Subject: Heavy floor robot for machine loading

Hello,

We build loading cells for foundries and machine shops, and want our own floor-mounted six-axis industrial robot arm, about 300 a year. It lifts castings into machines and holds them for cutting, two shifts a day, in dust and coolant mist.

It must carry 280 kg, with the load's centre up to 300 mm ahead of the tool face, and reach 2,650 mm from the swing axis to the wrist centre. It must serve a full circle with no dead sector. The arm should lean 70° forward and 50° back from upright, and the forearm should swing 65° up and down from square to it. The wrist should bend 100° each way; its two rolling axes need 300° each way. We need 70°/s on the first three axes, 90°/s on the next two and 150°/s at the tool.

The last 700 mm of forearm before the wrist centre must pass a machine door 450 mm wide and 350 mm high, with no cables outside it.

Tools fit ISO 9409-1-160-6-M10. Our separate cabinet supplies controlled three-phase 400 V and 24 V, and its cables arrive behind the foot. The foot must fit within 900 x 700 mm, cable plugs aside, and the robot may weigh 1,400 kg at most.

For safety we work to ISO 10218-1. After an emergency stop, staff must be able to free each axis by hand. The first three axes need hard stops that hold the loaded arm at full speed if the control fails.

This is a middle-priced product. Our works has machining, welding, sheet metal, assembly and painting; regular suppliers offer castings, forgings, gears, mouldings, electronics and drive equipment.

Regards,
Head of Automation

# The design

## What 280 kg asks of each axis

The load weighs 280 x 9.81 = 2,747 N. Two shifts a day mean that holding torque must stay under the drives' rated torque; the peak is for acceleration.

The wrist centre is 268 mm behind the tool face, so the load acts 568 mm from axis 5: 1.56 kN m, or about 1.6 with the wrist's own weight. About axis 3 the load has a lever of up to 1.80 m and gives 4.9 kN m; the links bring that to about 7.0. With the arm far forward, axis 2 would have to hold about 15 kN m.

| Axis | Holds, kN m | Rated: motor N m x ratio x 0.8 | Peak, kN m | Speed |
|---|---|---|---|---|
| 1 | none, it is upright | 35 x 180: 5.0 | 12 | 100°/s |
| 2 | 9.8 with a balancer (estimate) | 48 x 270 gives 10.4; rated 10.3 | 17 | 81°/s |
| 3 | 7.0 | 35 x 270 gives 7.6; rated 7.5 | 13 | 81°/s |
| 4 | 1.6 with the wrist bent | 14.3 x 161: 1.8 | 4.5 | 110°/s |
| 5 | 1.6 | 14.3 x 234 gives 2.7; rated 1.8 | 4.5 | 110°/s |
| 6 | none with the load on its axis | 14.3 x 100 gives 1.15; rated 0.95 | 2.4 | 179°/s |

Motor 5 runs closest to its speed limit: 110 x 234 / 6 = 4,290 rpm, of 4,500.

## Reach, and the choices that shape the arm

Axis 2 stands 260 mm out from axis 1, the lower arm is 1,180 long, and the wrist centre lies 1,205 along and 250 above axis 3, which is 1,231 direct. Together they give 2,671 mm in a straight line. The arm stops at 80° of lean, though, so the wrist centre gets 260 + 1,180 x sin 80° + 1,231 = 2,653 mm out. An arm of 1,160 would reach 2,633 mm, 17 too few. The 20 mm more cost axis 2 about 0.1 kN m: load, elbow and forearm weigh some 630 kg, and 630 x 9.81 x 0.02 = 124 N m.

| Question | Chosen | Alternative, and why it loses |
|---|---|---|
| Who carries the arm's weight? | Gas spring beside the shoulder | A counterweight 0.5 m behind axis 2 needs 7,300 / (9.81 x 0.5) = 1,490 kg, more than the whole robot may weigh. A motor alone needs 15,000 / (270 x 0.8) = 69 N m, and leaves 2 of the reducer's 17 kN m for acceleration. |
| Where do the wrist motors sit? | One in the elbow, two across the forearm | The elbow's barrel is 260 inside. Two 130 mm motors side by side need a 284 mm circle, even with their rounded corners. |
| How does axis 1 stop? | A lever that trails with the turret | A fixed lug takes its own width out of the circle and leaves a dead sector. |

## A spring that pushes the arm upright

The spring's front pivot is 140 mm from axis 2, on the side away from the rear pivot. It is therefore longest near upright and pushes the arm back from either lean. At 80° forward it has shortened by 92 of its 125 mm and gives about 59 kN on a 125 mm lever, or 7.3 kN m. The drive's worst load falls at mid-lean.

The spring sits outboard, which costs tilt: 59 kN x 0.188 m = 11 kN m on reducer 2, or an estimated 21.7 with axis 1 at its peak. Its taper rollers are ordered for 25. Its pins have 66 mm necks. At the flange the stress is 59,000 x 51 / 28,200 = 107 N/mm², moderate for 42CrMo4.

## Bought reducers as the joints

Each joint is a cycloidal reducer whose main bearings also carry the link. Unit 1 is ordered for 32 kN m of tilt, against an estimated 18 at full reach; unit 4 for 11, against 4.9, or 9.4 with axis 3 at its peak. Unit 6 sees 2,747 N x 0.36 m = 1.0 kN m, of 3.4.

Pilots centre the joints, diamond pins clock them, and screw friction carries the torque. Axis 2's carrier holds 20 x 103 kN x 0.15 x 0.122 m = 37.7 kN m. Axis 6 is the tightest: bare, it would hold 12 x 38 x 0.15 x 0.038 = 2.6 kN m, against a 2.4 peak. Those 8% are too little against slip where a load hangs, so a diamond-coated friction shim, 0.1 mm thick, lies behind the tool flange. With a coefficient of 0.4, which its maker must confirm, the joint holds 12 x 38 x 0.4 x 0.038 = 6.9 kN m.

## A wrist that passes the door

Motors 5 and 6 lie across the forearm and drive 20 mm toothed belts under side covers. The left belt drives reducer 5. The right one drives a shaft on axis 5, a mitre pair and reducer 6. Tilting therefore also turns the tool by 1/67 of the angle, which the controller must correct.

Over the covers the forearm is 350 wide, and about 270 high at most in the last 700 mm. The right tine has a support bearing, so that reducer 5 doesn't carry the wrist alone.

## Stops

On axes 2 and 3, soft S355 pins with polyurethane sleeves meet cast lugs 2° past the working range. Axis 2's 48 mm pin is reckoned to bend at about 7.7 kN m, with the steel hardened to 418 N/mm²; it first yields at about 335. Bent by 25° (0.436 rad), it takes 3.4 kJ, against an estimated 3.4 kJ of motion in the loaded arm; gravity and the drive can add to that. Gravity alone, 15 - 7.3 = 7.7 kN m, adds 0.13 kJ for each degree the arm travels on, so this pin falls short. A thicker one, with ear and lugs to match, must be sized for all three and tested; it adds weight. Once bent, it is driven out from behind and replaced. Axis 3's 40 mm pin bends at 7.7 x (40/48)³ = 4.5 kN m. Its sleeve is struck 59 mm out from the arm and 198 mm from the axis, so it resists with 4.5 x 198 / 59 = 15 kN m, where gravity and the drive push with 7.0 + 13 = 20. It must grow too, with its boss and lugs.

Axis 1's lever swings 30° and lands on polyurethane blocks at 182°. It is meant to bear the drive's peak torque at creep speed, which is to be tested, but not the estimated 6.2 kJ of a full-speed run. Shock absorbers sized for that and the drive's push must replace the blocks, with the turret's lug, lever, pivot and abutments to match; their room on the base has to be worked out.

## Pieces at 300 a year

| Pieces | Material | Process, and what it asks |
|---|---|---|
| Base, turret, lower arm, elbow housing, tilt housing, balancer eyes | Ductile iron | Sand cast and milled; draft, and 3 mm of stock on machined faces |
| Forearm tube, wrist fork, belt covers | Aluminium A356 | Sand cast, then turned or milled; a kilogram saved at the wrist takes 12 N m off axis 3 |
| Tool flange, bevel shafts, balancer pins | 42CrMo4 | Turned; bearing journals ground |
| Gear cap, cartridges, cable tubes | C45 | Turned |
| Pinions | 16MnCr5 | Hobbed, hardened, ground |
| Motor plates, eccentrics, lids | S235 | Laser cut; flat outlines |
| Stop lever | 42CrMo4 | Laser cut, then bored |
| Stop pins | S355 | Turned |
| Balancer caps | S235 | Turned |
| Brake board | FR4 | Etched, then fitted with components |
| Gaskets | Foam or NBR | Laser cut |

Sand patterns suit this volume and allow cored rooms for gears and cables. Thick places need care: the fork's seat for motor 5 needs chills, and the lower arm's stop ear a riser.

Motors, reducers, belts, mitre gears, bearings, seals, gas spring, friction shim and connectors are bought.

## Cables through turning joints

The harness enters at the rear of the base and rises through a tube on axis 1, where it hangs free and twists. A 60 mm conduit takes the leads of motors 3 to 6 past the shoulder to the elbow. A second loom starts at couplers there, passes the tube of axis 4 and becomes two spiral cords inside the forearm, which wind and unwind with the roll.

## Building and servicing it

1. Bolt reducer 1 under the turret, set both on the base, and bolt the carrier from below.
2. Add motor 1, then the lower arm with reducer 2, then motor 2.
3. Build wrist, forearm with its loom, and elbow on a bench and hoist them on as one unit.
4. Fit the gas spring empty and charge it in place.
5. Draw in the main loom, fill the grease rooms, and set the zeros of axes 1 to 5 at their gauge holes; axis 6 has none yet, and needs a mark on its flange and housing.

Belts are reached under eight-screw covers, and an eccentric tensions each. The encoder battery hangs from its own lid.

## Check against the brief

- **Payload, 300 mm ahead:** met on calculated rated torque on axes 1 and 4 to 6. Axes 2 and 3 have only 5 and 7% in hand by estimate; both must be checked with the links weighed. Reducer ratings await their maker's confirmation.
- **Holding castings for cutting:** not shown; the buyer must give the cutting forces, from which the load on the drives and the arm's deflection are to be worked out.
- **Reach:** met; 2,653 mm at 80° of lean.
- **Full circle:** met, ±180°.
- **Arm and forearm:** met; 80° forward and 60° back, 80° up and 75° down.
- **Wrist:** met; bend ±120°, both rolls ±360°.
- **Speeds:** within the motors' speed limits, as in the first table, but not shown under load. At 70°/s (1.22 rad/s) axis 2's worst load asks 9.8 x 1.22 / 0.8 = 15 kW of a 7.5 kW motor. The motors' torque curves must cover such short moves, or larger motors are needed.
- **Door:** met with axis 4 at zero, 350 x 270 mm, with the cables inside; rolled by 90°, the forearm would fill the door's height, so the cell's program must keep axis 4 near zero there.
- **Tool face:** met on the thread circle, pin, 100 mm bore and 200 mm outside, with five extra threads. At 180 mm, tools could centre only in the bore. The 200 mm rim is 24 mm thick, and behind it the flange steps in to 180 mm; so it clears reducer 6's screw heads by 2 mm.
- **Cabinet supply:** met for 400 V and 24 V, with connectors at the rear; the cabinet must also supply 5 V for the encoders. Servo drives usually do so through their encoder ports; whether the cabinet's can must be checked.
- **Foot:** met, 772 x 600 mm over the connectors.
- **Mass:** met by estimate, 1,220 kg.
- **Freeing by hand:** met for the brakes, by six guarded buttons with their own 24 V supply, which the cabinet must keep on after a stop; the buyer has yet to confirm that. The force to push a freed axis is to be tested. A loaded axis can drop once freed, so a warning plate at the buttons, not in the model yet, must call for a hoist first.
- **Hard stops:** missed on all three axes at full speed; on axis 1 the robot relies on the controller's limits. The stops that replace these are to be tested.
- **ISO 10218-1 as a whole:** not met while the stops of axes 1 to 3 fall short; the rest is to be tested.
- **Dust, mist and two-shift life:** to be tested.
- **Middle price:** not costed.

Two more points stay open. The conduit bends at only about 1.5 diameters, and clears the gas spring by about 9 mm. Its maker must allow that bend in constant motion, and a trial must show that it never rubs; otherwise it needs a wider path. After a crash on axis 3, the lug's root must be checked for cracks.

The model that follows doesn't have the stronger stops of axes 1 to 3 yet, and they hold up its release.

design.py (build123d, millimetres) builds the pieces and their assembly, and ends with product, the parts list, where each made piece names the folder of its shop programs. Part 1 of 5:

FILE: design.py
"""Six-axis floor robot: 280 kg payload, 2650 mm reach."""
import functools
import math
from bisect import bisect
from collections import namedtuple
from itertools import accumulate

from build123d import *


# ---------------------------------------------------------------- axes and links
SHOULDER_OUT, SHOULDER_UP = 260, 585  # axis 2 from axis 1 and from the floor
ARM_LENGTH = 1180  # axis 2 to axis 3
FOREARM_RISE = 250  # axis 3 to axis 4
FOREARM_LENGTH = 1205  # along axis 4 to the wrist centre
FLANGE_OUT = 268  # wrist centre to the flange face
LEAN, PITCH = 11, 8.5
ARM_SWING, FOREARM_SWING, OVERRUN = (60, 80), (80, 75), 2  # back and forward from upright, up and down from square, and on to the buffers

SHOULDER = Pos(SHOULDER_OUT, 0, SHOULDER_UP)
ARM = SHOULDER * Rot(0, -LEAN, 0)  # z along the lower arm
FORE = Pos((ARM * Pos(0, 0, ARM_LENGTH)).position) * Rot(0, -PITCH, 0) * Pos(0, 0, FOREARM_RISE)  # x along axis 4
WRIST = FORE * Pos(FOREARM_LENGTH, 0, 0)

# The six sides of a piece; z points out of that side.
TOP = Plane.XY
UNDER = Plane((0, 0, 0), (1, 0, 0), (0, 0, -1))
RIGHT = Plane((0, 0, 0), (1, 0, 0), (0, -1, 0))
LEFT = Plane((0, 0, 0), (1, 0, 0), (0, 1, 0))
FRONT = Plane((0, 0, 0), (0, 1, 0), (1, 0, 0))
REAR = Plane((0, 0, 0), (0, 1, 0), (-1, 0, 0))

STOCK = 3  # on the machined faces of a casting
DRAFT = 1.5
LEAD_IN = 1  # chamfer at the mouth of a seat
FLOOR = Location()
TIGHT, TIGHTER, EASY = 0.06, 0.09, 0.04  # on a shaft's diameter: press fits up to 50 and up to 100 across, and locating fit


def polar(r, angle, centre=(0, 0)):
    return centre[0] + r * math.cos(math.radians(angle)), centre[1] + r * math.sin(math.radians(angle))


def ring_of(r, count, first=0, step=None, centre=(0, 0)):
    return [polar(r, first + k * (step or 360 / count), centre) for k in range(count)]


def corners(x, y, centre=(0, 0)):
    return [(centre[0] + i * x, centre[1] + j * y) for i, j in ((1, 1), (-1, 1), (-1, -1), (1, -1))]


def flipped(points):
    """The same places, seen from the opposite side."""
    return [(p[0], -p[1], *p[2:]) for p in points]


def swung(points, angle, centre=(0, 0)):
    """The same places, turned about the origin and set on the centre."""
    return [(*polar(y, angle + 90, polar(x, angle, centre)), *radius) for x, y, *radius in points]


def radial(angle, axis=(0, 0)):
    """A side that faces away from an axis across the robot; its x points to the right."""
    x, z = polar(1, angle)
    return Plane((axis[0], 0, axis[1]), RIGHT.z_dir, (x, 0, z))


def outline(points):
    """A face in XY through corners (x, y) or (x, y, radius)."""
    if sum(a[0] * b[1] - b[0] * a[1] for a, b in zip(points, points[1:] + points[:1])) < 0:
        points = points[::-1]
    face = Face(Wire.make_polygon([p[:2] for p in points]))
    for x, y, radius in (p for p in points if len(p) > 2):
        face = face.fillet_2d(radius, [face.vertices().sort_by_distance((x, y, 0))[0]])
    return face


def oblong(length, width, radius, centre=(0, 0)):
    return [(*p, radius) for p in corners(length / 2, width / 2, centre)]


def prism(points, start, end, side=TOP, draft=0):
    """An outline drawn out from start to end; with draft it narrows on the way."""
    with BuildPart(mode=Mode.PRIVATE) as part:
        extrude(side.offset(start) * outline(points), amount=abs(end - start), dir=side.z_dir * math.copysign(1, end - start), taper=draft)
    return part.part


def turned(profile, side=TOP, at=(0, 0)):
    """A profile (radius, height) or (radius, height, corner radius), revolved about the side's z."""
    with BuildPart(mode=Mode.PRIVATE) as part:
        revolve(side * Pos(*at) * Rot(90, 0, 0) * outline(profile), Axis(side.from_local_coords((*at, 0)), side.z_dir))
    return part.part


def disc(radius, start, end, side=TOP, at=(0, 0), inside=0):
    return turned([(inside, start), (radius, start), (radius, end), (inside, end)], side, at)


def on(frame, side, z=0, at=(0, 0), turn=0):
    """A place on one side of a link."""
    return frame * side.location * Pos(*at, z) * Rot(0, 0, turn)


def lofted(rows, side, parting, wall=0, end=0):
    """A smooth body along the side's x through rows (x, half width, low, high, fullness), widest at the parting and drafted from it.
    With wall: the room inside it. With end: it closes in a barrel of that radius."""
    rows = [(x, half - wall, low + wall, high - wall, n) for x, half, low, high, n in rows]
    if end:
        x, half, low, high, n = rows.pop()
        for f in (1, 0.99, 0.97, 0.93, 0.87, 0.8, 0.7, 0.6, 0.5, 0.4, 0.3, 0.2, 0.12):
            keep = 1 - 1.3 * (1 - f) ** 4
            rows.append((x + end * math.sqrt(1 - f * f), half * f, parting + (low - parting) * keep, parting + (high - parting) * keep, n))
    rows = evenly(rows)
    near = [(rows[max(k - 1, 0)], rows[min(k + 1, len(rows) - 1)]) for k in range(len(rows))]
    steep = [min(math.hypot(1, (b[1] - a[1]) / (b[0] - a[0])), 4) for a, b in near]
    return Solid.make_loft([side * cross_section(*row, parting, math.tan(math.radians(DRAFT)) * s) for row, s in zip(rows, steep)])


def evenly(rows):
    """Rows at even steps, on curves that pass through the given ones and never overshoot them."""
    steps = [math.hypot(b[0] - a[0], max(abs(v - u) for u, v in zip(a[1:4], b[1:4]))) for a, b in zip(rows, rows[1:])]
    rates = [[(v - u) / h for u, v in zip(a, b)] for a, b, h in zip(rows, rows[1:], steps)]
    slopes = [rates[0], *([2 * p * q / (p + q) if p * q > 0 else 0 for p, q in zip(a, b)] for a, b in zip(rates, rates[1:])), rates[-1]]
    out, count = [], 22
    for i in range(count):
        s, k = i * sum(steps) / (count - 1), 0
        while k < len(steps) - 1 and s > steps[k]:
            s, k = s - steps[k], k + 1
        t, h = s / steps[k], steps[k]
        out.append([(1 + 2 * t) * (1 - t) ** 2 * a + t * (1 - t) ** 2 * h * p + t * t * (3 - 2 * t) * b + t * t * (t - 1) * h * q
                    for a, b, p, q in zip(rows[k], rows[k + 1], slopes[k], slopes[k + 1])])
    return out


def cross_section(x, half, low, high, n, parting, slope):
    """Fullness n: 2 is an ellipse, 6 nearly square."""
    edges = []
    for height in (high - parting, low - parting):
        lean = min(slope * abs(height), 0.6 * half)
        turns = [k * math.pi / 400 for k in range(401)]
        rise = [abs(math.sin(t)) ** (2 / n) if 0 < k < 400 else 0 for k, t in enumerate(turns)]
        fine = [Vector(x, (half - lean * r) * math.copysign(abs(math.cos(t)) ** (2 / n), math.cos(t)), parting + height * r) for t, r in zip(turns, rise)]
        run = [0, *accumulate((b - a).length for a, b in zip(fine, fine[1:]))]
        spots = [(bisect(run, s := run[-1] * k / 12) - 1, s) for k in range(1, 12)]
        points = [fine[0], *(fine[i] + (fine[i + 1] - fine[i]) * ((s - run[i]) / (run[i + 1] - run[i])) for i, s in spots), fine[-1]]
        ways = [Vector(0, -lean, way * height).normalized() * (run[-1] / 12) for way in (1, -1)]
        edges.append(Edge.make_spline(points, ways, parameters=list(range(13)), scale=False))
    return Wire(edges)


# ---------------------------------------------------------------- machined features, each given on one side of a piece
PITCHES = {3: 0.5, 4: 0.7, 5: 0.8, 6: 1, 8: 1.25, 10: 1.5, 12: 1.75, 14: 1.5, 16: 2, 19: 1, 20: 2.5, 24: 3}
TAP_DRILL = {3: 2.5, 4: 3.3, 5: 4.2, 6: 5, 8: 6.8, 10: 8.5, 12: 10.2, 14: 12.5, 16: 14, 20: 17.5, 24: 21}
CLEARANCE = {3: 3.4, 4: 4.5, 5: 5.5, 6: 6.6, 8: 9, 10: 11, 12: 13.5, 16: 17.5}
COUNTERBORE = {5: 10, 6: 11, 8: 15, 10: 18, 12: 24, 16: 26}
DRILL_POINT = 118

# A flat face, open all round, over the rectangle length x width.
Flat = namedtuple("Flat", "name z length width at stock", defaults=((0, 0), STOCK))
# A round seat from top down to z. cored: it is cast with stock on wall and floor; hole: the opening in its floor; fit: it locates a part;
# island: the diameter that stays standing in its middle.
Seat = namedtuple("Seat", "name d z top at hole cored fit island", defaults=((0, 0), 0, False, False, 0))
# A pocket with round corners; band: only so much along its wall is metal.
Pocket = namedtuple("Pocket", "name length width radius z top at band", defaults=((0, 0), 0))
# A groove from z upward in a round seat.
Groove = namedtuple("Groove", "name d z width at")
# Holes from the face z. kind: "clear" and "tap" for the screw of that size, "drill" or "ream"; sunk: depth of a counterbore.
Holes = namedtuple("Holes", "name kind size points z depth sunk through", defaults=(0, False))


def drilled(holes):
    """Diameter and full depth of the drill."""
    if holes.kind == "tap":
        return TAP_DRILL[holes.size], holes.depth + 3 * PITCHES[holes.size]
    if holes.kind == "ream":
        return holes.size - 0.15, holes.depth
    return CLEARANCE[holes.size] if holes.kind == "clear" else holes.size, holes.depth


def hole_profile(holes):
    d, deep = drilled(holes)
    mouth, r = holes.z + 0.5, d / 2 if holes.kind == "clear" else holes.size / 2
    profile = [(0, mouth), (r, mouth)]
    if holes.sunk:
        wide = COUNTERBORE[holes.size] / 2
        profile = [(0, mouth), (wide, mouth), (wide, holes.z - holes.sunk), (r, holes.z - holes.sunk)]
    if holes.through:
        return profile + [(r, holes.z - holes.depth - 1), (0, holes.z - holes.depth - 1)]
    if r > d / 2:
        profile += [(r, holes.z - holes.depth)] + [(d / 2, holes.z - holes.depth)] * (deep > holes.depth)
    return profile + [(d / 2, holes.z - deep), (0, holes.z - deep - d / 2 / math.tan(math.radians(DRILL_POINT / 2)))]


def machine(cuts):
    """Takes faces, seats, pockets and holes off the part that is being built."""
    faces, bores = [], []
    for side, features in cuts:
        for f in features:
            if isinstance(f, Flat):
                faces.append(prism(corners(f.length / 2, f.width / 2, f.at), f.z, f.z + f.stock + 1, side))
            elif isinstance(f, Seat):
                r, inner = f.d / 2, f.island / 2
                wall = [(r, f.top - LEAD_IN), (r + LEAD_IN + 0.2, f.top + 0.2)] if f.fit else [(r, f.top + 0.2)]
                faces.append(turned([(inner, f.z), (r, f.z), *wall, (inner, f.top + 0.2)], side, f.at))
            elif isinstance(f, Groove):
                faces.append(disc(f.d / 2, f.z, f.z + f.width, side, f.at))
            elif isinstance(f, Pocket):
                faces.append(prism(oblong(f.length, f.width, f.radius, f.at), f.z, f.top + 0.2, side))
            else:
                bore = turned(hole_profile(f), side)
                bores += [Pos(side.x_dir * x + side.y_dir * y) * bore for x, y in f.points]
    for cutters in filter(None, (faces, bores)):
        add(cutters, mode=Mode.SUBTRACT)


# ---------------------------------------------------------------- servo motors with brake and encoder: z = 0 is the flange face, the shaft points to +z
Shaft = namedtuple("Shaft", "d length key depth keyway screw washer")  # key: width, height, length (DIN 6885); depth in the shaft; keyway: its floor in the hub, from the axis
BIG_SHAFT = Shaft(35, 52.5, (10, 8, 40), 5, 20.8, 12, (44, 4))
SMALL_SHAFT = Shaft(19, 22.5, (6, 6, 20), 3.5, 12.3, 8, (28, 3))
HUB_OVER = 0.5  # a hub stands past its shaft, so that the end screw clamps it
Motor = namedtuple("Motor", "side flange pilot circle screw stator brake encoder encoder_side collar_d collar shaft plug")
MAIN_MOTOR = Motor(180, 18, 114.3, 200, 12, 165, 55, 45, 110, 42, 60, BIG_SHAFT, (56, 36, 88, 158))  # plug: width, height, from, to
SHOULDER_MOTOR = MAIN_MOTOR._replace(stator=205)
WRIST_MOTOR = Motor(130, 12, 110, 145, 8, 125, 45, 30, 124, 25, 22, SMALL_SHAFT, (36, 16, 62, 124))
PILOT_HEIGHT, MOTOR_BEARING = 4, 14
RUN = 0.04  # radial play inside a bought unit
SPIGOT_PLAY = 0.015  # on the radius of a motor's spigot, h7 in H7
PLUG_GRIP, LIP_GRIP, SEAL_GRIP = 0.02, 0.6, 0.15  # a plug on its socket, a seal's lip on its shaft and its rim in its bore


def motor_screws(motor, turn=0, at=(0, 0)):
    return ring_of(motor.circle / 2, 4, 45 + turn, centre=at)


def octagon(across):
    return [(*p, 3) for p in ring_of(across / 2 / math.cos(math.pi / 8), 8, 22.5)]


def key_seat(shaft, start):
    """The keyway in a shaft along z, on its +x side."""
    width, _, length = shaft.key
    with BuildPart(mode=Mode.PRIVATE) as seat:
        with BuildSketch(FRONT.offset(shaft.d / 2 - shaft.depth)), Locations((0, start + shaft.length / 2)):
            SlotOverall(length, width, rotation=90)
        extrude(amount=2 * shaft.depth)
    return seat.part


def keyed_bore(shaft, start, end):
    with BuildPart(mode=Mode.PRIVATE) as bore:
        with BuildSketch(TOP.offset(start)):
            Circle(shaft.d / 2)
            Rectangle(shaft.keyway, shaft.key[0], align=(Align.MIN, Align.CENTER))
        extrude(amount=end - start)
    return bore.part


def end_tap(shaft, z):
    return Holes("end screw", "tap", shaft.screw, [(0, 0)], z, 2 * shaft.screw)


def stub(shaft, start):
    """Profile of a keyed shaft end."""
    r, end = shaft.d / 2 - 0.01, start + shaft.length
    return [(r, start), (r, end - 0.5), (r - 0.5, end), (0, end)]


def motor_socket(m, less=0):
    """On the motor's +y side, keyed by one cut corner."""
    width, _, start, end = m.plug
    (x, y), *others = corners(width / 2 - 6 - less, (end - start) / 2 - 6 - less, (0, (start + end) / 2))
    return prism([(x, y - 6), (x - 6, y), *others], m.side / 2 - 5, m.side / 2 + 8, LEFT)


@functools.cache
def make_motor_plug(m):
    width, height, start, end = m.plug
    with BuildPart() as plug:
        add(prism(oblong(width, end - start, 4, (0, (start + end) / 2)), m.side / 2 - 1, m.side / 2 + height, LEFT))
        add(motor_socket(m, PLUG_GRIP), mode=Mode.SUBTRACT)
    return plug.part


@functools.cache
def make_motor_stator(m):
    bore, seat = 0.3 * m.side, m.collar_d / 2 + 13
    with BuildPart() as stator:
        add(prism(oblong(m.side, m.side, 0.08 * m.side), 0, -m.flange))
        add(prism(octagon(m.side - 2), -m.flange, -m.stator))
        add(turned([(0, 0), (m.pilot / 2 - SPIGOT_PLAY, 0), (m.pilot / 2 - SPIGOT_PLAY, PILOT_HEIGHT - 0.5), (m.pilot / 2 - 0.5, PILOT_HEIGHT), (0, PILOT_HEIGHT)]))
        add(motor_socket(m))
        add(turned([(0, 5), (m.collar_d / 2 + 0.5, 5), (m.collar_d / 2 + 0.5, -4), (seat, -4), (seat, -4 - MOTOR_BEARING), (bore, -4 - MOTOR_BEARING),
                    (bore, MOTOR_BEARING - m.stator), (seat, MOTOR_BEARING - m.stator), (seat, -m.stator - 1), (0, -m.stator - 1)]), mode=Mode.SUBTRACT)
        machine([(TOP, [Holes("flange", "clear", m.screw, motor_screws(m), 0, m.flange - 1, through=True)])])
    return stator.part


@functools.cache
def make_motor_bearing(m):
    return ball_race(m.collar_d / 2 + RUN, m.collar_d / 2 + 13, MOTOR_BEARING)


@functools.cache
def make_motor_rotor(m):
    r, magnets, brake = m.collar_d / 2, 0.3 * m.side - 0.8, -m.stator - m.brake / 2
    front, back, code = -4.05 - MOTOR_BEARING, MOTOR_BEARING + 0.05 - m.stator, -m.stator - m.brake - 10
    with BuildPart() as rotor:
        add(turned([(0, code - 2), (28, code - 2), (28, code), (6, code), (6, brake - 3), (0.36 * m.side, brake - 3), (0.36 * m.side, brake + 3), (r, brake + 3),  # code disc, brake disc
                    (r, back), (r + 3, back), (r + 3, back + 8), (magnets, back + 8), (magnets, front - 8), (r + 3, front - 8), (r + 3, front), (r, front),
                    (r, m.collar), *stub(m.shaft, m.collar)]))
        add(key_seat(m.shaft, m.collar), mode=Mode.SUBTRACT)
        machine([(TOP, [end_tap(m.shaft, m.collar + m.shaft.length)])])
    return rotor.part


@functools.cache
def make_motor_brake(m):
    middle = -m.stator - m.brake / 2
    with BuildPart() as brake:
        add(prism(octagon(m.side - 4), -m.stator, -m.stator - m.brake))
        add(disc(m.collar_d / 2 + 4, middle, 0), mode=Mode.SUBTRACT)
        add(disc(0.36 * m.side + 2, middle - 3.3, middle + 3.3), mode=Mode.SUBTRACT)
        add(disc(7, middle - m.brake, middle), mode=Mode.SUBTRACT)
    return brake.part


@functools.cache
def make_motor_encoder(m):
    back = -m.stator - m.brake
    with BuildPart() as encoder:
        add(prism(octagon(m.encoder_side), back, back - m.encoder))
        chamfer(encoder.edges().group_by(Axis.Z)[0], 2)
        add(disc(31, back - 14, back), mode=Mode.SUBTRACT)
    return encoder.part


def ball_race(inside, outside, width):
    """A rolling bearing drawn as one ring, with its shields set back."""
    a, b = inside + 0.3 * (outside - inside), outside - 0.3 * (outside - inside)
    return turned([(inside, 0), (a, 0), (a, 1), (b, 1), (b, 0), (outside, 0), (outside, width), (b, width), (b, width - 1), (a, width - 1), (a, width), (inside, width)])


# ---------------------------------------------------------------- cycloidal reducers: z = 0 is the carrier's bolting face, the unit lies toward +z
# Unit 2 has the 395 frame of its torque class, and the others are fitted to their housings. Cranks, discs, pins, teeth and the carriers' grease holes aren't drawn
# carrier: radius, length. body, flange: radius, from, to. bolts: the carrier's (size, places). ring: the case's (size, places). sealed: where the O-ring lies on the body.
# bearings: where each main bearing begins, and its width. race: half its section.
Reducer = namedtuple("Reducer", "carrier body flange bore bolts ring dowel bearings sealed race", defaults=(5,))
ELBOW_GROUPS = (-25, -145, -265)
REDUCER_1 = Reducer((165, 116), (190, 8, 114), (234, 59, 100), 58, [(16, ring_of(135, 12, 15))], (12, ring_of(218, 18)), polar(105, 0), (30, 80, 28), 107, 11)
REDUCER_2 = Reducer((150, 150), (172, 15, 121), (197.5, 56, 93), 28, [(16, ring_of(122, 20))], (12, ring_of(185, 32)), polar(72, 180), (44, 118, 28), 103, 11)
REDUCER_3 = Reducer((122, 130), (134, 10, 125), (162.5, 59, 89), 28, [(10, [p for a in ELBOW_GROUPS for p in ring_of(112, 7, a - 45, 15)]),
                                                                    (12, [p for a in ELBOW_GROUPS for p in ring_of(88, 3, a - 20, 20)])], (10, ring_of(146, 24)), polar(88, -85), (38, 104, 16), 96)
REDUCER_4 = Reducer((94, 128), (112, 13, 135), (135, 30, 57), 27, [(12, ring_of(80, 9, 162, 27)), (12, ring_of(80, 2, 60, 60))], (10, ring_of(124, 18)), polar(80, 141), (30, 100, 24), 117, 9)
REDUCER_5 = Reducer((86, 86), (99, 6, 86), (119, 54, 72), 15, [(12, ring_of(70, 6, 45, 23) + ring_of(70, 6, -45, -23))], (8, ring_of(110, 18)), polar(70, 180), (24, 60, 12), 80)
REDUCER_6 = Reducer((75, 66), (85, 6, 66), (112, 6, 56), 20, [(10, ring_of(38, 12, 15))], (8, ring_of(101, 8, 22.5)), polar(60, 0), (18, 42, 12), 61)
LIP_SEAL, CORD = (5, 7), 3
NOTCH_FLOOR, NOTCH_LUG_FOOT = 206, 30  # the case of reducer 1 is the notched ring above the base
NOTCH_LUG = [(190, 59), (190, NOTCH_LUG_FOOT), (234, NOTCH_LUG_FOOT), (234, 59)]
DOWEL_D, DOWEL_LENGTH = 10, 24
# Each dowel is a diamond pin: the pilot centres the joint, the screws carry its torque, and the pin only clocks it.
DOWEL_SHANK, DOWEL_HEAD, DOWEL_LAND, DOWEL_FLANK = DOWEL_D + 0.025, DOWEL_D - 0.1, 2.2, 30  # the shank is r6; the flanks fall away from each land at that angle
CASE_DOWELS = {1: polar(218, 10), 2: polar(185, 180 / 32), 3: polar(146, 7.5), 4: polar(124, 90), 5: polar(110, 10), 6: polar(101, 180)}  # between two screws
PILOT_PLAY, WIDE_PILOT_PLAY = 0.02, 0.1  # on the radius of case and carrier: h7 in H7, and more on those over 320 across, which line up no shaft
# These input gears are bolted to their driving shafts, and go into their reducers with them: shaft, the gear's length, and its draw bolt's
INPUT_GEARS, INPUT_PLAY = {2: (BIG_SHAFT, 143, 90), 3: (BIG_SHAFT, 87, 40), 6: (SMALL_SHAFT, 89, 60)}, 1
CASE_SUNK = {2: (20, 13), 3: (18, 11)}  # counterbores of the case screws: diameter, depth
THREAD_DEPTH = {10: 19, 12: 23, 16: 31}  # in the carriers
CARRIER_4_RIM, CARRIER_4_DISH = (112, 10), (53, 110)  # radius and length; radius and floor of the room for the fork's boss
INPUT_4_END = 117
INPUT_5_COLLAR, CARRIER_5_SUNK = 100, (20, 13)  # counterbores: diameter, depth
CASE_ENDS = {2: [(150.5, 120), (170, 120), (170, 160, 4), (29, 160), (29, 151), (150.5, 151)],  # end plates
             4: [(27.5, 111), (52, 111), (52, 129), (100, 129), (100, 135), (46, 135), (46, INPUT_4_END), (27.5, INPUT_4_END)]}
INPUT_RIMS = {1: (63, 28, 36), 5: (19, 28, 36)}  # they keep these inputs in their carriers


def piloted(radius):
    return radius - (WIDE_PILOT_PLAY if radius > 160 else PILOT_PLAY)


def dowel_hole(at, z):
    return Holes("dowel", "ream", DOWEL_D, [at], z, DOWEL_LENGTH / 2 + 1)


def carrier_taps(r):
    return [Holes("carrier", "tap", size, flipped(places), 0, THREAD_DEPTH[size]) for size, places in r.bolts]


def case_of(r, end_plate):
    """Pin housing with the seats of main bearings, lip seal and O-ring."""
    (radius, start, end), rc = r.body, r.carrier[0]
    with BuildPart(mode=Mode.PRIVATE) as case:
        add(turned([(rc + 0.5, start), (piloted(radius), start), (piloted(radius), end - LEAD_IN), (radius - LEAD_IN, end), (rc + 0.5, end)]))
        add(disc(*r.flange, inside=rc + 2))
        if end_plate:
            add(turned(end_plate))
        for z in r.bearings[:2]:
            add(disc(rc + r.race, z, z + r.bearings[2], inside=rc), mode=Mode.SUBTRACT)
        add(disc(rc + LIP_SEAL[0], start + 1, start + 1 + LIP_SEAL[1]), mode=Mode.SUBTRACT)
        add(disc(radius + 0.01, r.sealed - 2, r.sealed + 2, inside=radius - 0.8 * CORD), mode=Mode.SUBTRACT)
    return case.part


def case_face(k):
    """The side of the flange that lies on its link."""
    return REDUCERS[k].flange[1 if k == 5 else 2]


@functools.cache
def make_reducer_case(k):
    r = REDUCERS[k]
    size, places = r.ring
    foot = NOTCH_LUG_FOOT if k == 1 else r.flange[1]
    with BuildPart() as case:
        add(case_of(r, CASE_ENDS.get(k)))
        if k == 1:
            add(disc(NOTCH_FLOOR, r.body[1], r.flange[1], inside=r.body[0] - 5))
            lug = prism([(-13, NOTCH_LUG_FOOT, 3), (13, NOTCH_LUG_FOOT, 3), (18, r.flange[1]), (-18, r.flange[1])], 195, 240, FRONT) & turned(NOTCH_LUG)
            add([Rot(0, 0, 360 / len(places) * n) * lug for n in range(len(places))])
        if k == 6:  # seam of its rear ring
            add(disc(r.flange[0] + 1, r.flange[2] - 4.5, r.flange[2] - 3, inside=r.flange[0] - 1), mode=Mode.SUBTRACT)
        if k in CASE_SUNK:
            add([disc(CASE_SUNK[k][0] / 2, foot - 0.5, foot + CASE_SUNK[k][1], TOP, p) for p in places], mode=Mode.SUBTRACT)
        machine([(UNDER, [Holes("case", "clear", size, flipped(places), -foot, r.flange[2] - foot, through=True)]),
                 (UNDER, [dowel_hole(*flipped([CASE_DOWELS[k]]), -case_face(k))]) if k == 5 else (TOP, [dowel_hole(CASE_DOWELS[k], case_face(k))])])
    return case.part


@functools.cache
def make_reducer_carrier(k):
    r = REDUCERS[k]
    radius, length = r.carrier
    with BuildPart() as carrier:
        add(turned([(0, 0), (radius - LEAD_IN, 0), (piloted(radius), LEAD_IN), (piloted(radius), length - LEAD_IN), (radius - LEAD_IN, length), (0, length)]))
        if k == 4:
            add(disc(piloted(CARRIER_4_RIM[0]), 0, CARRIER_4_RIM[1]))
            add(disc(*CARRIER_4_DISH, length + 1), mode=Mode.SUBTRACT)
        for z in r.bearings[:2]:
            add(disc(radius + 1, z - RUN, z + r.bearings[2] + RUN, inside=radius - r.race - RUN), mode=Mode.SUBTRACT)
        start, end = {3: (19, length + 1), 5: (4, length + 1), 6: (25, length + 1)}.get(k, (-1, length + 1))
        add(disc(r.bore + (INPUT_PLAY if k in INPUT_GEARS else RUN), start, end), mode=Mode.SUBTRACT)
        if k in INPUT_GEARS:  # lead-in on the side that the gear comes from
            mouth, way, wall = 0 if k == 2 else length, 1 if k == 2 else -1, r.bore + INPUT_PLAY
            add(turned([(0, mouth - way), (wall + LEAD_IN + 1, mouth - way), (wall - 1, mouth + way * (LEAD_IN + 1)), (0, mouth + way * (LEAD_IN + 1))]), mode=Mode.SUBTRACT)
        if k in INPUT_RIMS:
            rim, low, high = INPUT_RIMS[k]
            add(disc(rim + 0.5, low - RUN, high + RUN), mode=Mode.SUBTRACT)
        machine([(UNDER, [dowel_hole(flipped([r.dowel])[0], 0), *([] if k == 5 else carrier_taps(r))])])
        if k == 5:
            machine([(TOP, [Holes("through bolts", "clear", *r.bolts[0], length, length, through=True)])])
            add([disc(CARRIER_5_SUNK[0] / 2, length - CARRIER_5_SUNK[1], length + 1, TOP, p) for p in r.bolts[0][1]], mode=Mode.SUBTRACT)
    return carrier.part


@functools.cache
def make_main_bearing(k):
    r = REDUCERS[k]
    return ball_race(r.carrier[0] - r.race, r.carrier[0] + r.race, r.bearings[2])


@functools.cache
def make_lip_seal(shaft, outside, width, grip=SEAL_GRIP):
    r, ro = shaft / 2, outside / 2 + grip
    return turned([(r + 1, 0), (ro, 0), (ro, width), (ro - 1.5, width), (ro - 1.5, 2), (r + 2, 2), (r + 2, width - 1), (r - LIP_GRIP, width - 2), (r + 1, width - 4)])


def make_reducer_seal(k):
    return make_lip_seal(2 * piloted(REDUCERS[k].carrier[0]), 2 * (REDUCERS[k].carrier[0] + LIP_SEAL[0]), LIP_SEAL[1], 0)


@functools.cache
def make_o_ring(bore):
    """In a groove 0.8 of its cord deep, so that the bore squeezes it by a fifth."""
    with BuildPart() as ring:
        Torus(bore / 2 - 0.3 * CORD, CORD / 2)
    return ring.part


REDUCERS = dict(enumerate((REDUCER_1, REDUCER_2, REDUCER_3, REDUCER_4, REDUCER_5, REDUCER_6), 1))
INNER_RATIO = {1: 45, 2: 270, 3: 270, 4: 61, 5: 156, 6: 67}

# ---------------------------------------------------------------- gears
Spur = namedtuple("Spur", "module pinion wheel width")
SPUR_1, SPUR_4 = Spur(3, 24, 96, 26), Spur(2, 22, 58, 23)
PRESSURE_ANGLE, BACKLASH = 20, 0.12
PINION_1_HUB = 52
CENTRE_GEAR_1, CENTRE_GEAR_4 = 134, -38  # where the teeth begin, in the reducers
MITRE_MODULE, MITRE_TEETH, MITRE_FACE, MITRE_BACK = 2.5, 24, 13, 50


def tooth_half(module, teeth, radius, backlash=BACKLASH):
    """Half the angle of an involute tooth at that radius, in degrees."""
    pitch, angle = module * teeth / 2, math.radians(PRESSURE_ANGLE)
    here = math.acos(min(pitch * math.cos(angle) / radius, 1))
    return math.degrees((math.pi * module - 2 * backlash) / 4 / pitch + math.tan(angle) - angle - math.tan(here) + here)


def gear_outline(module, teeth):
    """A tooth points along +x."""
    pitch = module * teeth / 2
    root, tip = pitch - 1.25 * module, pitch + module
    start = max(root, pitch * math.cos(math.radians(PRESSURE_ANGLE)))
    radii = [start + (tip - start) * f for f in (0, 0.2, 0.55, 1)]
    edges = []
    for middle in (360 * k / teeth for k in range(teeth)):
        rise, fall = ([polar(r, middle + way * tooth_half(module, teeth, r)) for r in radii] for way in (-1, 1))
        foot = tooth_half(module, teeth, start)
        edges += [Edge.make_spline([Vector(p) for p in rise]), Edge.make_three_point_arc(rise[-1], polar(tip, middle), fall[-1]), Edge.make_spline([Vector(p) for p in fall])]
        edges += [Edge.make_three_point_arc(polar(root, middle + foot), polar(root, middle + 180 / teeth), polar(root, middle + 360 / teeth - foot))]
        if start > root:
            edges += [Edge.make_line(polar(root, middle + way * foot), polar(start, middle + way * foot)) for way in (-1, 1)]
    face = Face(Wire(edges))
    return face if face.normal_at().Z > 0 else -face


def pinion_length(shaft):
    return shaft.length + HUB_OVER


def pinion(spur, shaft, hub=0):
    length = pinion_length(shaft)
    with BuildPart(mode=Mode.PRIVATE) as gear:
        extrude(Pos(0, 0, length - spur.width) * gear_outline(spur.module, spur.pinion), amount=spur.width)
        if hub:
            add(disc(hub / 2, 0, length - spur.width))
        add(keyed_bore(shaft, -1, length + 1), mode=Mode.SUBTRACT)
        add(turned([(0, -0.1), (shaft.d / 2 + 0.6, -0.1), (shaft.d / 2 - 0.5, 1), (0, 1)]), mode=Mode.SUBTRACT)  # lead-in
    return gear.part


def make_pinion_1():
    return pinion(SPUR_1, BIG_SHAFT, PINION_1_HUB)


def make_pinion_4():
    return pinion(SPUR_4, SMALL_SHAFT)


def draw_bolt_seat(k):
    """The bolt goes 1.6 diameters into the shaft."""
    shaft, _, bolt = INPUT_GEARS[k]
    return shaft.length + bolt - round(1.6 * shaft.screw)


@functools.cache
def make_reducer_input(k):
    r = REDUCERS[k]
    with BuildPart() as shaft:
        if k in (1, 4):  # hollow centre gear
            spur, start = (SPUR_1, CENTRE_GEAR_1) if k == 1 else (SPUR_4, CENTRE_GEAR_4)
            extrude(Pos(0, 0, start) * gear_outline(spur.module, spur.wheel), amount=spur.width)
            add([disc(r.bore, start + 1, INPUT_RIMS[k][1]), disc(*INPUT_RIMS[k])] if k == 1 else disc(r.bore, start + 1, INPUT_4_END))
            add(disc(r.bore - 5, -50, 170), mode=Mode.SUBTRACT)
        elif k == 5:  # on its own bearings, with a stub for the pulley
            add(turned([(0, 4 + RUN), (r.bore, 4 + RUN), (r.bore, INPUT_5_COLLAR), *stub(SMALL_SHAFT, INPUT_5_COLLAR)]))
            add(disc(*INPUT_RIMS[k]))
            add(key_seat(SMALL_SHAFT, INPUT_5_COLLAR), mode=Mode.SUBTRACT)
            machine([(TOP, [end_tap(SMALL_SHAFT, INPUT_5_COLLAR + SMALL_SHAFT.length)])])
        else:  # z = 0 lies on its shaft's shoulder, and the draw bolt clamps it there
            taken, length, _ = INPUT_GEARS[k]
            hub = [(16, 0), (16, 3), (r.bore, 3)] if k == 6 else [(r.bore, 0)]  # on axis 6 it bears on a bearing's inner ring
            add(turned([(0, 1), (taken.d / 2 - 0.5, 1), (taken.d / 2 + 0.5, 0), *hub, (r.bore, length - 3), (r.bore - 2, length), (0, length)]))
            add(keyed_bore(taken, -1, taken.length + 2), mode=Mode.SUBTRACT)
            machine([(TOP, [Holes("draw bolt", "clear", taken.screw, [(0, 0)], length, length - taken.length - 2, length - draw_bolt_seat(k), True)])])
    return shaft.part


def make_mitre_gear():
    """The cone's apex is the origin; a gap lies on +x."""
    cone, slant = MITRE_MODULE * MITRE_TEETH / math.sqrt(2), math.sqrt(0.5)
    spur, inner = MITRE_TEETH / slant, 1 - MITRE_FACE / cone  # teeth of the spur gear on the back cone

    def spot(height, share=1):
        return share * (cone + height) * slant, share * (cone - height) * slant

    def gap(share):
        back = Plane((spot(0, share)[0], 0, spot(0, share)[1]), (slant, 0, -slant), (slant, 0, slant))
        flank = [polar(cone + h, 180 / spur - tooth_half(MITRE_MODULE, spur, cone + h, 2 * BACKLASH)) for h in (MITRE_MODULE * f for f in (-1.25, -0.6, 0, 0.6, 1.25))]
        flank = [((x - cone) * share, y * share) for x, y in flank]
        return back * outline(flank + flipped(flank[::-1]))

    with BuildPart() as gear:
        add(turned([(0, 21.5), (15.5, 21.5), spot(-1.6 * MITRE_MODULE, inner), spot(MITRE_MODULE, inner), spot(MITRE_MODULE), spot(-3 * MITRE_MODULE),
                    (16, spot(-3 * MITRE_MODULE)[1]), (16, MITRE_BACK), (0, MITRE_BACK)][1:] + [(0, 21.5)]))
        cutter = Solid.make_loft([gap(share).outer_wire() for share in (inner - 0.04, 1.05)], ruled=True)
        add([Rot(0, 0, 360 / MITRE_TEETH * k) * cutter for k in range(MITRE_TEETH)], mode=Mode.SUBTRACT)
        add(disc(15, 15, MITRE_BACK - pinion_length(SMALL_SHAFT)), mode=Mode.SUBTRACT)
        add(keyed_bore(SMALL_SHAFT, 20, MITRE_BACK + 1), mode=Mode.SUBTRACT)
    return gear.part


# ---------------------------------------------------------------- toothed belts HTD 8M, 20 wide
BELT_PITCH, BELT_WIDTH, BELT_BACK, BELT_LAND = 8, 20, 1.5, 0.69
BELT_TOOTH, PULLEY_GROOVE = ((2.3, 0), (1.3, 3)), ((3, -0.4), (1.8, 3.4))  # half width, depth
MOTOR_PULLEY, WRIST_PULLEY = 24, 36
BELT_TEETH = {5: 160, 6: 110}
PULLEY_HUB, PULLEY_FLANGE, PULLEY_FACE = 3, 2, 22
BELT_MIDDLE = PULLEY_HUB + PULLEY_FLANGE + PULLEY_FACE / 2


def pitch_radius(teeth):
    return teeth * BELT_PITCH / 2 / math.pi


def belt_span(teeth):
    r1, r2, span = pitch_radius(MOTOR_PULLEY), pitch_radius(WRIST_PULLEY), teeth * BELT_PITCH / 2
    for _ in range(8):
        a = math.asin((r2 - r1) / span)
        span = (teeth * BELT_PITCH - r1 * (math.pi - 2 * a) - r2 * (math.pi + 2 * a)) / 2 / math.cos(a)
    return span


def make_belt(axis):
    """The wrist pulley turns about the origin, the motor pulley lies toward -x."""
    r1, r2, span = pitch_radius(MOTOR_PULLEY), pitch_radius(WRIST_PULLEY), belt_span(BELT_TEETH[axis])
    wrap = math.pi / 2 + math.asin((r2 - r1) / span)
    run = span * math.sin(wrap)

    def spot(s, out):
        way, s = math.copysign(1, s), abs(s)
        if s < r2 * wrap + run:
            straight = max(s - r2 * wrap, 0)
            x, y = polar(r2 + out, math.degrees(min(s / r2, wrap)))
            return x - straight * math.sin(wrap), way * (y + straight * math.cos(wrap))
        x, y = polar(r1 + out, math.degrees(wrap + (s - r2 * wrap - run) / r1), (-span, 0))
        return x, way * y

    tooth = [(-u, h) for u, h in BELT_TOOTH] + list(BELT_TOOTH[::-1])
    inside = [spot(k * BELT_PITCH + u, 0.1 - BELT_LAND - h) for k in range(-BELT_TEETH[axis] // 2, BELT_TEETH[axis] // 2) for u, h in tooth]
    a, b = spot(r2 * wrap, BELT_BACK), spot(r2 * wrap + run, BELT_BACK)
    with BuildPart() as belt:
        with BuildSketch():
            with BuildLine():
                ThreePointArc((a[0], -a[1]), (r2 + BELT_BACK, 0), a)
                Line(a, b)
                ThreePointArc(b, (-span - r1 - BELT_BACK, 0), (b[0], -b[1]))
                Line((b[0], -b[1]), (a[0], -a[1]))
            make_face()
            add(outline(inside), mode=Mode.SUBTRACT)
        extrude(amount=BELT_WIDTH / 2, both=True)
    return belt.part


def make_pulley(teeth, flanged):
    tips, start = pitch_radius(teeth) - BELT_LAND, PULLEY_HUB + PULLEY_FLANGE
    groove = [(tips - depth, half) for half, depth in PULLEY_GROOVE]
    with BuildPart() as pulley:
        with BuildSketch(TOP.offset(start)):
            Circle(tips)
            with PolarLocations(0, teeth):
                add(outline(groove + flipped(groove[::-1])), mode=Mode.SUBTRACT)
        extrude(amount=PULLEY_FACE)
        add(disc(16, 0, start))
        if flanged:
            add([disc(tips + 3.5, PULLEY_HUB, start), disc(tips + 3.5, start + PULLEY_FACE, start + PULLEY_FACE + PULLEY_FLANGE)])
        add(disc(15, pinion_length(SMALL_SHAFT), 40), mode=Mode.SUBTRACT)
        add(keyed_bore(SMALL_SHAFT, -1, 30), mode=Mode.SUBTRACT)
    return pulley.part


# ---------------------------------------------------------------- standard parts
HEADS = {3: (5.5, 2.5), 4: (7, 3), 5: (8.5, 4), 6: (10, 5), 8: (13, 6), 10: (16, 8), 12: (18, 10), 16: (24, 14)}  # ISO 4762: head, key
PLUG_THREAD, PLUG_LENGTH = 14, 10  # DIN 906


def socket(across, start, end):
    return prism(ring_of(across / math.sqrt(3), 6), start, end)


@functools.cache
def make_screw(size, length):
    head, key = HEADS[size]
    with BuildPart() as screw:
        add(turned([(0, -length), (size / 2 - 0.5, -length), (size / 2, 0.5 - length), (size / 2, 0), (head / 2, 0), (head / 2, 0.9 * size), (head / 2 - 0.1 * size, size), (0, size)]))
        add(socket(key, 0.45 * size, size), mode=Mode.SUBTRACT)
    return screw.part


def make_plug():
    with BuildPart() as plug:
        add(disc(PLUG_THREAD / 2, -PLUG_LENGTH, 0))
        add(socket(7, -5, 0), mode=Mode.SUBTRACT)
    return plug.part


def make_dowel():
    """The shank lies under z = 0 and the head over it, with its two lands on y."""
    shank, head, half = DOWEL_SHANK / 2, DOWEL_HEAD / 2, DOWEL_LENGTH / 2
    edge = math.sqrt(head ** 2 - (DOWEL_LAND / 2) ** 2)
    waist = DOWEL_LAND / 2 + edge * math.tan(math.radians(DOWEL_FLANK))
    flank = polar(DOWEL_D, 90 + DOWEL_FLANK, (waist, 0))
    with BuildPart() as dowel:
        add(turned([(0, -half), (shank - LEAD_IN, -half), (shank, LEAD_IN - half), (shank, 0), (head, 0), (head, half - LEAD_IN), (head - LEAD_IN, half), (0, half)]))
        for turn in (0, 180):
            add(prism([(waist, 0), flank, (DOWEL_D, 0), *flipped([flank])], 0, half + 1), rotation=(0, 0, turn), mode=Mode.SUBTRACT)
    return dowel.part


def make_key(shaft):
    """DIN 6885 A; it lies on z = 0, along x."""
    width, height, length = shaft.key
    with BuildPart() as key:
        with BuildSketch():
            SlotOverall(length, width)
        extrude(amount=height)
        chamfer(key.edges().filter_by(Plane.XY), 0.3)
    return key.part


def keys(shaft, ends):
    """In their keyways, on shaft ends that begin at these places."""
    return [on(place, FRONT, shaft.d / 2 - shaft.depth, (0, shaft.length / 2), 90) * make_key(shaft) for place in ends]


def make_circlip(groove, thick, width):
    """DIN 472, as it sits in its groove."""
    r = groove / 2
    with BuildPart() as clip:
        with BuildSketch():
            Circle(r)
            with Locations((0, -0.2 * width)):
                Circle(r - 0.8 * width, mode=Mode.SUBTRACT)
            with Locations((0, 0.6 * width - r)):
                Rectangle(3 * width, width)
            Circle(r, mode=Mode.INTERSECT)
            Rectangle(1.4 * width, groove, align=(Align.CENTER, Align.MAX), mode=Mode.SUBTRACT)
            with Locations(*((way * 1.1 * width, 0.7 * width - r) for way in (-1, 1))):
                Circle(2, mode=Mode.SUBTRACT)
        extrude(amount=thick)
    return clip.part


def make_washer(screw, outside, thickness):
    return disc(outside / 2, 0, thickness, inside=CLEARANCE[screw] / 2)


def cast_and_machined(skin, rooms, cuts):
    with BuildPart(mode=Mode.PRIVATE) as casting:
        add(skin)
        if rooms:
            add(rooms, mode=Mode.SUBTRACT)
        machine(cuts)
    return casting.part


def blended(body, cutters, radius):
    """A body with bays cut into it, and their rims rounded above the floor."""
    with BuildPart(mode=Mode.PRIVATE) as part:
        add(body)
        for cutter in cutters:
            add(cutter, mode=Mode.SUBTRACT)
            fillet([e for e in part.edges() if (e @ 0.5).Z > 0 and all(s.shell().distance_to(e @ 0.5) < 0.001 for s in (body, cutter))], radius)
    return part.part


def plug_ports(places, z, depth):
    return Holes("plugs", "tap", PLUG_THREAD, places, z, depth, through=True)


def grease_port(at, z, depth):
    return [Holes("plugs", "tap", PLUG_THREAD, [at], z, 13), Holes("grease way", "drill", 8, [at], z, depth)]


def gauge_hole(at, z):
    """One on each side of a joint: a gauge with two pins enters both only at the axis's zero"""
    return Holes("gauge hole", "ream", 6, [at], z, 10)


def lifting_thread(size, places, z):
    """For eye bolts DIN 580"""
    return Holes("lifting threads", "tap", size, places, z, 1.5 * size + 2)


def clamp_holes(places, z, depth):
    """Screws through them hold the casting on the machine's table"""
    return Holes("clamping holes", "drill", 8, places, z, depth, through=True)


# ---------------------------------------------------------------- base
BASE_DECK, BASE_CEILING, CARRIER_1_FACE = 163, 128, 158
BELL = [(0, -STOCK), (300, -STOCK), (298, 64, 90), (230, 146, 30), (226, BASE_DECK, 5), (0, BASE_DECK)]
TAIL_END, TAIL_TOP, TAIL_EDGE = -439, 199, 38
TAIL_PLAN = [(-150, -264), (TAIL_END - STOCK, -180), (TAIL_END - STOCK, 180), (-150, 264)]
TAIL_SCOOP = [(0, 134), (246, 134, 20), (292, 170, 40), (312, 225), (0, 225)]  # clears the notched ring
FOOT_TOP, FOOT_RADIUS, BASE_BLEND = 33, 298, 10
ANCHOR_POCKET = [(246, -52, 22), (276, -82, 22), (430, -82), (430, 82), (276, 82, 22), (246, 52, 22)]
POCKET_ANGLES = (45, 135, 225, 315)
ANCHORS = [polar(273, angle + way * 5.5) for angle in POCKET_ANGLES for way in (-1, 1)]  # for M20
HATCH_FACE, HATCH_HEIGHT, HATCH, HATCH_WINDOW = 245, 57, (148, 96), (112, 62)
HATCH_BAY = [(-84, -HATCH_FACE - STOCK - 2, 10), (84, -HATCH_FACE - STOCK - 2, 10), (122, -310), (-122, -310)]
HATCH_SCREWS = [(x, z) for x in (-66, 0, 66) for z in (-40, 40)]
BASE_PLUG, BASE_PLUG_FACE = (60, 123), 250
DRAIN_AT, DRAIN_CHANNEL = (0, -80), (12, 48)  # grease leaves reducer 1 here, behind the hatch
HARNESS_WAY, HARNESS_CLAMP_AT, EARTH_AT = 112, (-250, 25), (-85, 65)
EARTH_LUG_ANGLE, EARTH_LUG = 23, oblong(44, 30, 5, (298, 0))
PANEL_HEIGHT, PANEL, PANEL_WINDOW = 95, (324, 146), (292, 110)
PANEL_FACE = -TAIL_END - 2
PANEL_PASS, PANEL_CUT = (22, 400, 10), ((-PANEL_FACE - 11, 0), 8)  # the side of a long cutter mills the tail's end
PANEL_SCREWS = [(y, z) for y in (-153, -51, 51, 153) for z in (-64, 64)]
LID_AT, LID, LID_WINDOW, LID_SCREWS = (-398, -103), (60, 52), (40, 28), corners(24, 20)
TAIL_SEAT = TAIL_TOP - STOCK
LEVER_PIVOT, LEVER_LENGTH, LEVER_WIDTH, LEVER_THICK, LEVER_SWING = (-410, 0), 152, 40, 25, 30  # the length is to the centre of its head
LEVER_BOSS, LEVER_SEAT = 46, TAIL_TOP + 1
SHOULDER_SCREW, SHOULDER_HEAD, PIVOT_SUNK = (20, 25, 16, 22), (30, 14, 10), 8  # shoulder and its length, thread and its length; head, its height, key; ISO 7379
BUFFER, BUFFER_ALONG, BUFFER_SCREWS, BUFFER_SUNK = (44, 25, 25), 122, [(-13, 5), (13, 5)], 8  # a block on each side, which the lever strikes
BUFFER_AT, ABUTMENT = (BUFFER_ALONG, (LEVER_WIDTH + BUFFER[1]) / 2), (44, 32)  # from the swung lever; a cast abutment backs each block
ABUTMENT_AT = (BUFFER_ALONG, BUFFER_AT[1] + (BUFFER[1] + ABUTMENT[1]) / 2)
BASE_LOCATORS = ring_of(285, 2, 45)  # for two pins in the foundation
TUBE_1, TUBE_1_BORE, TUBE_1_TOP, TUBE_1_COLLAR = 100, 90, 358, 6
BASE_ROOM = [(0, -12), (268, -12), (264, 52, 50), (200, BASE_CEILING - STOCK, 10), (0, BASE_CEILING - STOCK)]
BASE_GATE = 150  # at the tail's end
BASE_PLUGS = plug_ports(ring_of(178, 4, 30), BASE_DECK, 40)  # clamping holes, plugged afterwards


def moved(points, to):
    return [(x + to[0], y + to[1]) for x, y in points]


def beside_lever(points):
    """Places along the lever at one end of its swing, and the same at the other."""
    left = swung(points, LEVER_SWING, LEVER_PIVOT)
    return [left, flipped(left)]

@functools.cache
def base_skin():
    pockets = [Rot(0, 0, angle) * prism(ANCHOR_POCKET, -10, 240, draft=-1.1) for angle in POCKET_ANGLES]
    bays = [Rot(0, 0, angle) * prism(HATCH_BAY, -10, 200, draft=-1.1) for angle in (0, 180)]
    with BuildPart() as block:
        add(prism(TAIL_PLAN, -STOCK, TAIL_TOP, draft=1.1))
        fillet(block.faces().sort_by(Axis.Z)[-1].edges().sort_by(Axis.X)[1:3], TAIL_EDGE)
    with BuildPart() as tail:
        add(blended(block.part, [Rot(0, 0, angle) * prism([(x - 1, y + math.copysign(1, y), *r) for x, y, *r in ANCHOR_POCKET], -10, 240, draft=-1.1) for angle in POCKET_ANGLES[1:3]], BASE_BLEND))
        add(turned(TAIL_SCOOP), mode=Mode.SUBTRACT)
        add(prism([(-200, -300), (0, -300), (0, 300), (-200, 300), (-200, 150), (-150, 0), (-200, -150)], -10, 240, draft=-DRAFT), mode=Mode.SUBTRACT)
    with BuildPart() as feet:  # floors of the anchors' pockets, set back a little
        add([turned([(0, -STOCK), (FOOT_RADIUS, -STOCK), (FOOT_RADIUS - 1, FOOT_TOP, 3), (0, FOOT_TOP)]), prism([(x, y - math.copysign(2, y)) for x, y in TAIL_PLAN], -STOCK, FOOT_TOP, draft=DRAFT)])
        add([prism(corners(500, 115), -10, 50), prism(corners(120, 400), -10, 50), prism(corners(50, 300, (-420, 0)), -10, 50)], mode=Mode.SUBTRACT)
    with BuildPart() as skin:
        add(blended(turned(BELL), pockets + bays, BASE_BLEND))
        add([tail.part, feet.part])
        add(turned([(0, TAIL_TOP), (LEVER_BOSS / 2 + 1, TAIL_TOP), (LEVER_BOSS / 2, LEVER_SEAT + STOCK), (0, LEVER_SEAT + STOCK)], TOP, LEVER_PIVOT))
        add([prism(plan, TAIL_TOP, TAIL_TOP + BUFFER[2], draft=DRAFT) for plan in beside_lever(oblong(*ABUTMENT, 4, ABUTMENT_AT)[2:] + oblong(*ABUTMENT, 14, ABUTMENT_AT)[:2])])
        add(prism(EARTH_LUG, -STOCK, FOOT_TOP, draft=DRAFT), rotation=(0, 0, EARTH_LUG_ANGLE))
        add(prism([(BASE_PLUG[0] + x, BASE_PLUG[1] + z, *r) for x, z, *r in ((-16, -40), (16, -40), (13, 13, 12), (-13, 13, 12))], 215, BASE_PLUG_FACE, RIGHT).cut(bays[0]))  # the plug's boss
    return skin.part


@functools.cache
def base_rooms():
    with BuildPart() as room:
        add(turned(BASE_ROOM))
        add(prism(oblong(250, 210, 20, (-290, 0)), -11, HARNESS_WAY))  # the harness's way
        add(prism(oblong(88, 320, 20, (-376, 0)), -10, TAIL_TOP - 24))
        add(prism(oblong(120, 320, 20, (-336, 0)), -9, 138))
        add(disc(LEVER_BOSS / 2, 155, TAIL_TOP, TOP, LEVER_PIVOT), mode=Mode.SUBTRACT)  # boss of the lever's pivot
        for angle in POCKET_ANGLES:
            add(prism([(224, -61, 20), (266, -103, 20), (450, -103), (450, 103), (266, 103, 20), (224, 61, 20)], -30, 200), rotation=(0, 0, angle), mode=Mode.SUBTRACT)
        for angle in (0, 180):
            add(prism([(-98, -225, 15), (98, -225, 15), (150, -310), (-150, -310)], -30, 200), rotation=(0, 0, angle), mode=Mode.SUBTRACT)
        add(disc(TUBE_1 / 2 - STOCK, 100, BASE_DECK + 5))
        add(prism(oblong(*HATCH_WINDOW, 8, (0, HATCH_HEIGHT)), 190, HATCH_FACE + 8, RIGHT))
        add(prism(oblong(*PANEL_WINDOW, 14, (0, -PANEL_HEIGHT)), 400, 8 - TAIL_END, REAR))
        add(prism(oblong(*LID_WINDOW, 6, LID_AT), 160, TAIL_TOP + 5))
    return [room.part]


BASE_CUTS = [
    (UNDER, [Seat("foot", 650, 0, STOCK, hole=440), Pocket("gate stub", 30, 60, 10, STOCK, 2 * STOCK, (TAIL_END + 3, -BASE_GATE)), Pocket("tail's foot", 330, 560, 20, 0, STOCK, (-290, 0), 170),
             Seat("bolt seat", 310, -BASE_CEILING, STOCK - BASE_CEILING, hole=TUBE_1 - 2 * STOCK),
             Pocket("hatch face", HATCH[0] + 20, 22, 10, -HATCH_HEIGHT - HATCH[1] / 2 - 4, STOCK, (0, HATCH_FACE + 11), 8), Pocket("panel face, lower half", *PANEL_PASS, -PANEL_HEIGHT - 5, STOCK, *PANEL_CUT),
             Holes("anchor holes", "drill", 22, ANCHORS, 0, FOOT_TOP, through=True), Holes("locating holes", "ream", 12, BASE_LOCATORS, 0, 20),
             plug_ports(flipped([DRAIN_AT]), -BASE_CEILING, CARRIER_1_FACE - BASE_CEILING - 3),
             Holes("earth screw", "tap", 6, flipped([EARTH_AT]), -BASE_CEILING, 12), Holes("harness clamp", "tap", 8, flipped([HARNESS_CLAMP_AT]), -HARNESS_WAY, 11)]),
    (TOP, [Seat("carrier pilot", 2 * REDUCER_1.carrier[0], CARRIER_1_FACE, BASE_DECK, hole=TUBE_1 - 2 * STOCK, fit=True),
           Seat("tube bore", TUBE_1, BASE_CEILING - 1, CARRIER_1_FACE, hole=TUBE_1 - 2 * STOCK, fit=True),
           Pocket("lid seat", LID[0] + 4, LID[1] + 4, 8, TAIL_SEAT, TAIL_TOP, LID_AT), Seat("lever seat", LEVER_BOSS + 4, LEVER_SEAT, LEVER_SEAT + STOCK, LEVER_PIVOT),
           Seat("pivot bore", SHOULDER_SCREW[0], LEVER_SEAT - PIVOT_SUNK, LEVER_SEAT, LEVER_PIVOT, fit=True),
           Pocket("grease channel", *DRAIN_CHANNEL, 5, CARRIER_1_FACE - 3, CARRIER_1_FACE, (DRAIN_AT[0], DRAIN_AT[1] + 14)),
           Pocket("panel face, upper half", *PANEL_PASS, PANEL_HEIGHT, TAIL_TOP, *PANEL_CUT),
           Holes("carrier bolts", "clear", *REDUCER_1.bolts[0], CARRIER_1_FACE, CARRIER_1_FACE - BASE_CEILING, through=True), dowel_hole(REDUCER_1.dowel, CARRIER_1_FACE),
           Holes("lid screws", "tap", 4, moved(LID_SCREWS, LID_AT), TAIL_SEAT, 9), Holes("buffer screws", "tap", 5, sum(beside_lever(moved(BUFFER_SCREWS, BUFFER_AT)), []), TAIL_TOP, 10),
           Holes("lever pivot", "tap", SHOULDER_SCREW[2], [LEVER_PIVOT], LEVER_SEAT - PIVOT_SUNK, SHOULDER_SCREW[3] + 4), Holes("site's earth lead", "tap", 8, [polar(308, EARTH_LUG_ANGLE)], FOOT_TOP, 14)]),
    (RIGHT, [Holes("hatch screws", "tap", 5, moved(HATCH_SCREWS, (0, HATCH_HEIGHT)), HATCH_FACE, 11),
             Holes("plugs", "tap", PLUG_THREAD, [BASE_PLUG], BASE_PLUG_FACE, 13), Holes("air inlet", "drill", 8, [BASE_PLUG], BASE_PLUG_FACE, 58)]),
    (REAR, [Holes("panel screws", "tap", 5, moved(PANEL_SCREWS, (0, -PANEL_HEIGHT)), PANEL_FACE, 9)]),
    (LEFT, [gauge_hole((0, -100), HATCH_FACE + STOCK)])]


def make_base():
    return cast_and_machined(base_skin(), base_rooms(), BASE_CUTS + [(TOP, [BASE_PLUGS])])


# ---------------------------------------------------------------- turret
TURRET_FOOT, TURRET_PARTING, TURRET_DECK, COLLAR_TOP = 258, 325, 347, 372
TURRET_PLATE = [(0, TURRET_FOOT - STOCK), (231, TURRET_FOOT - STOCK), (232.5, 305, 4), (249, 307, 4), (250, TURRET_PARTING), (249, TURRET_DECK, 5),
                (90, TURRET_DECK, 8), (86, COLLAR_TOP, 5), (0, COLLAR_TOP)]
AXIS_2 = (SHOULDER_OUT, SHOULDER_UP)
DRUM_SEAM, DRUM_END, CARRIER_2_FACE, MOTOR_2_FACE = 131, 35, 79, 29  # from the middle plane
DRUM = [(0, -DRUM_END), (199, -DRUM_END, 10), (200, -10), (REDUCER_2.flange[0], DRUM_SEAM, 3), (0, DRUM_SEAM)]
PEDESTAL = oblong(210, 108, 45, (180, -23))
# The pedestal is a closed box, cored from the gear room. Its foot spreads to the left, and behind the rim to the lower stop lug
PEDESTAL_FOOT, PEDESTAL_FOOT_TOP = [(85, -20), (170, -60), (170, -122, 6), (218, -122, 10), (268, -62), (268, 16), (215, 85, 30), (85, 85, 25)], 402
PEDESTAL_HOLLOW, PEDESTAL_HOLLOW_AT = [(0, 315), (50, 315, 10), (48, 380, 20), (0, 380)], (168, 0)
BELLY = ((-155, -128, 128), (-138, -108, 90))  # centre and radius, above and below
BRACKET_PLAN = [(-75, -232), (-130, -266, 60), (-280, -308, 45), (-300, -150, 200), (-285, 36, 30), (-75, 36)]
BRACKET_WELL = [(0, -200), (-130, -228, 60), (-248, -256, 20), (-270, -150, 100), (-260, 3, 15), (0, 3)]
BRACKET_SIDE = [(-320, 300), (-320, 535), (-190, 535, 50), (-125, 368, 60), (-60, 362), (-60, 300)]
RIB_AT, RIB_THICK, RIB_TOP = 112, 30, 480
RIB = [(-280, 335), (-280, RIB_TOP), (-156, RIB_TOP, 12), (-62, 335)]
WEB_AT, WEB_THICK = 26, 24
WEB = [(-275, 335), (-275, 545, 25), (-110, 618, 200), (110, 690), (80, 505), (-195, 505, 35), (-150, 335)]
RIM_FIN = [(120, 335), (120, 345), (222, 380, 3), (219, 335)]
LUG_X, LUG_SIZE, LUG_FACE, LUG_LOW = 107, 42, 272, 297
LIFT_OUT, REAR_LUG = 250, (258, 155)  # the left rear lug stands aside for motor 1: radius, angle
LIFT_POINTS = [(LUG_X, LIFT_OUT), (LUG_X, -LIFT_OUT), polar(*REAR_LUG)]
PLAIN_LUG = (-LUG_X, -LIFT_OUT)  # it takes no eye bolt: the toe of the balancer's bracket stands on it
STOP_LUG = [(226, 335), (226, 263), (241, 263, 3), (241, 205, 16), (300, 205, 4), (300, 248, 4), (273, 248, 6), (273, 335)]
STOP_LUG_WIDTH = 60  # the stop of axis 1 bears the drive's peak torque at creep speed; the controller's limits brake a faster swing
# On axes 2 and 3 a sleeved pin in the lower arm swings between two lugs of the next link
STOP_PIN_D, STOP_SLEEVE, STOP_PIN_DEPTH, STOP_PIN_FREE = 40, (64, 38), 50, 40
STOP_2, STOP_3 = (236, 170), (198, 285)  # the pin's radius and angle in the arm
SOFT_PIN_D, SOFT_PIN_DEPTH, SOFT_PIN_FREE = 48, 65, 49
STOP_2_LANE = (76, 118)  # the turret's lugs, from the middle plane
TURRET_FLAT, ELBOW_FLAT = 835, -205  # on the tips of two lugs, which the castings stand on while they are milled
GAUGE_2, GAUGE_3 = 142, 205  # angles of the gauge holes
MOTOR_1_ANGLE, MOTOR_1_FACE = 110, 405
MOTOR_1_AT = polar(SPUR_1.module * (SPUR_1.pinion + SPUR_1.wheel) / 2, MOTOR_1_ANGLE)
BALANCER_REAR, PIN_FACE, PIN_D, PIN_DEPTH = (-217, 475), 290, 50, 12
PIN_FLANGE, PIN_SCREWS, PIN_BOSS = (114, 21), ring_of(46, 8, 22.5), 59
PIN_CORE = PIN_D - 2 * STOCK
TUBE_1_SEAL, GEAR_1_ROOF = (TUBE_1, 120, 12), 324
GLAND_SCREWS = ring_of(63, 4, 45)
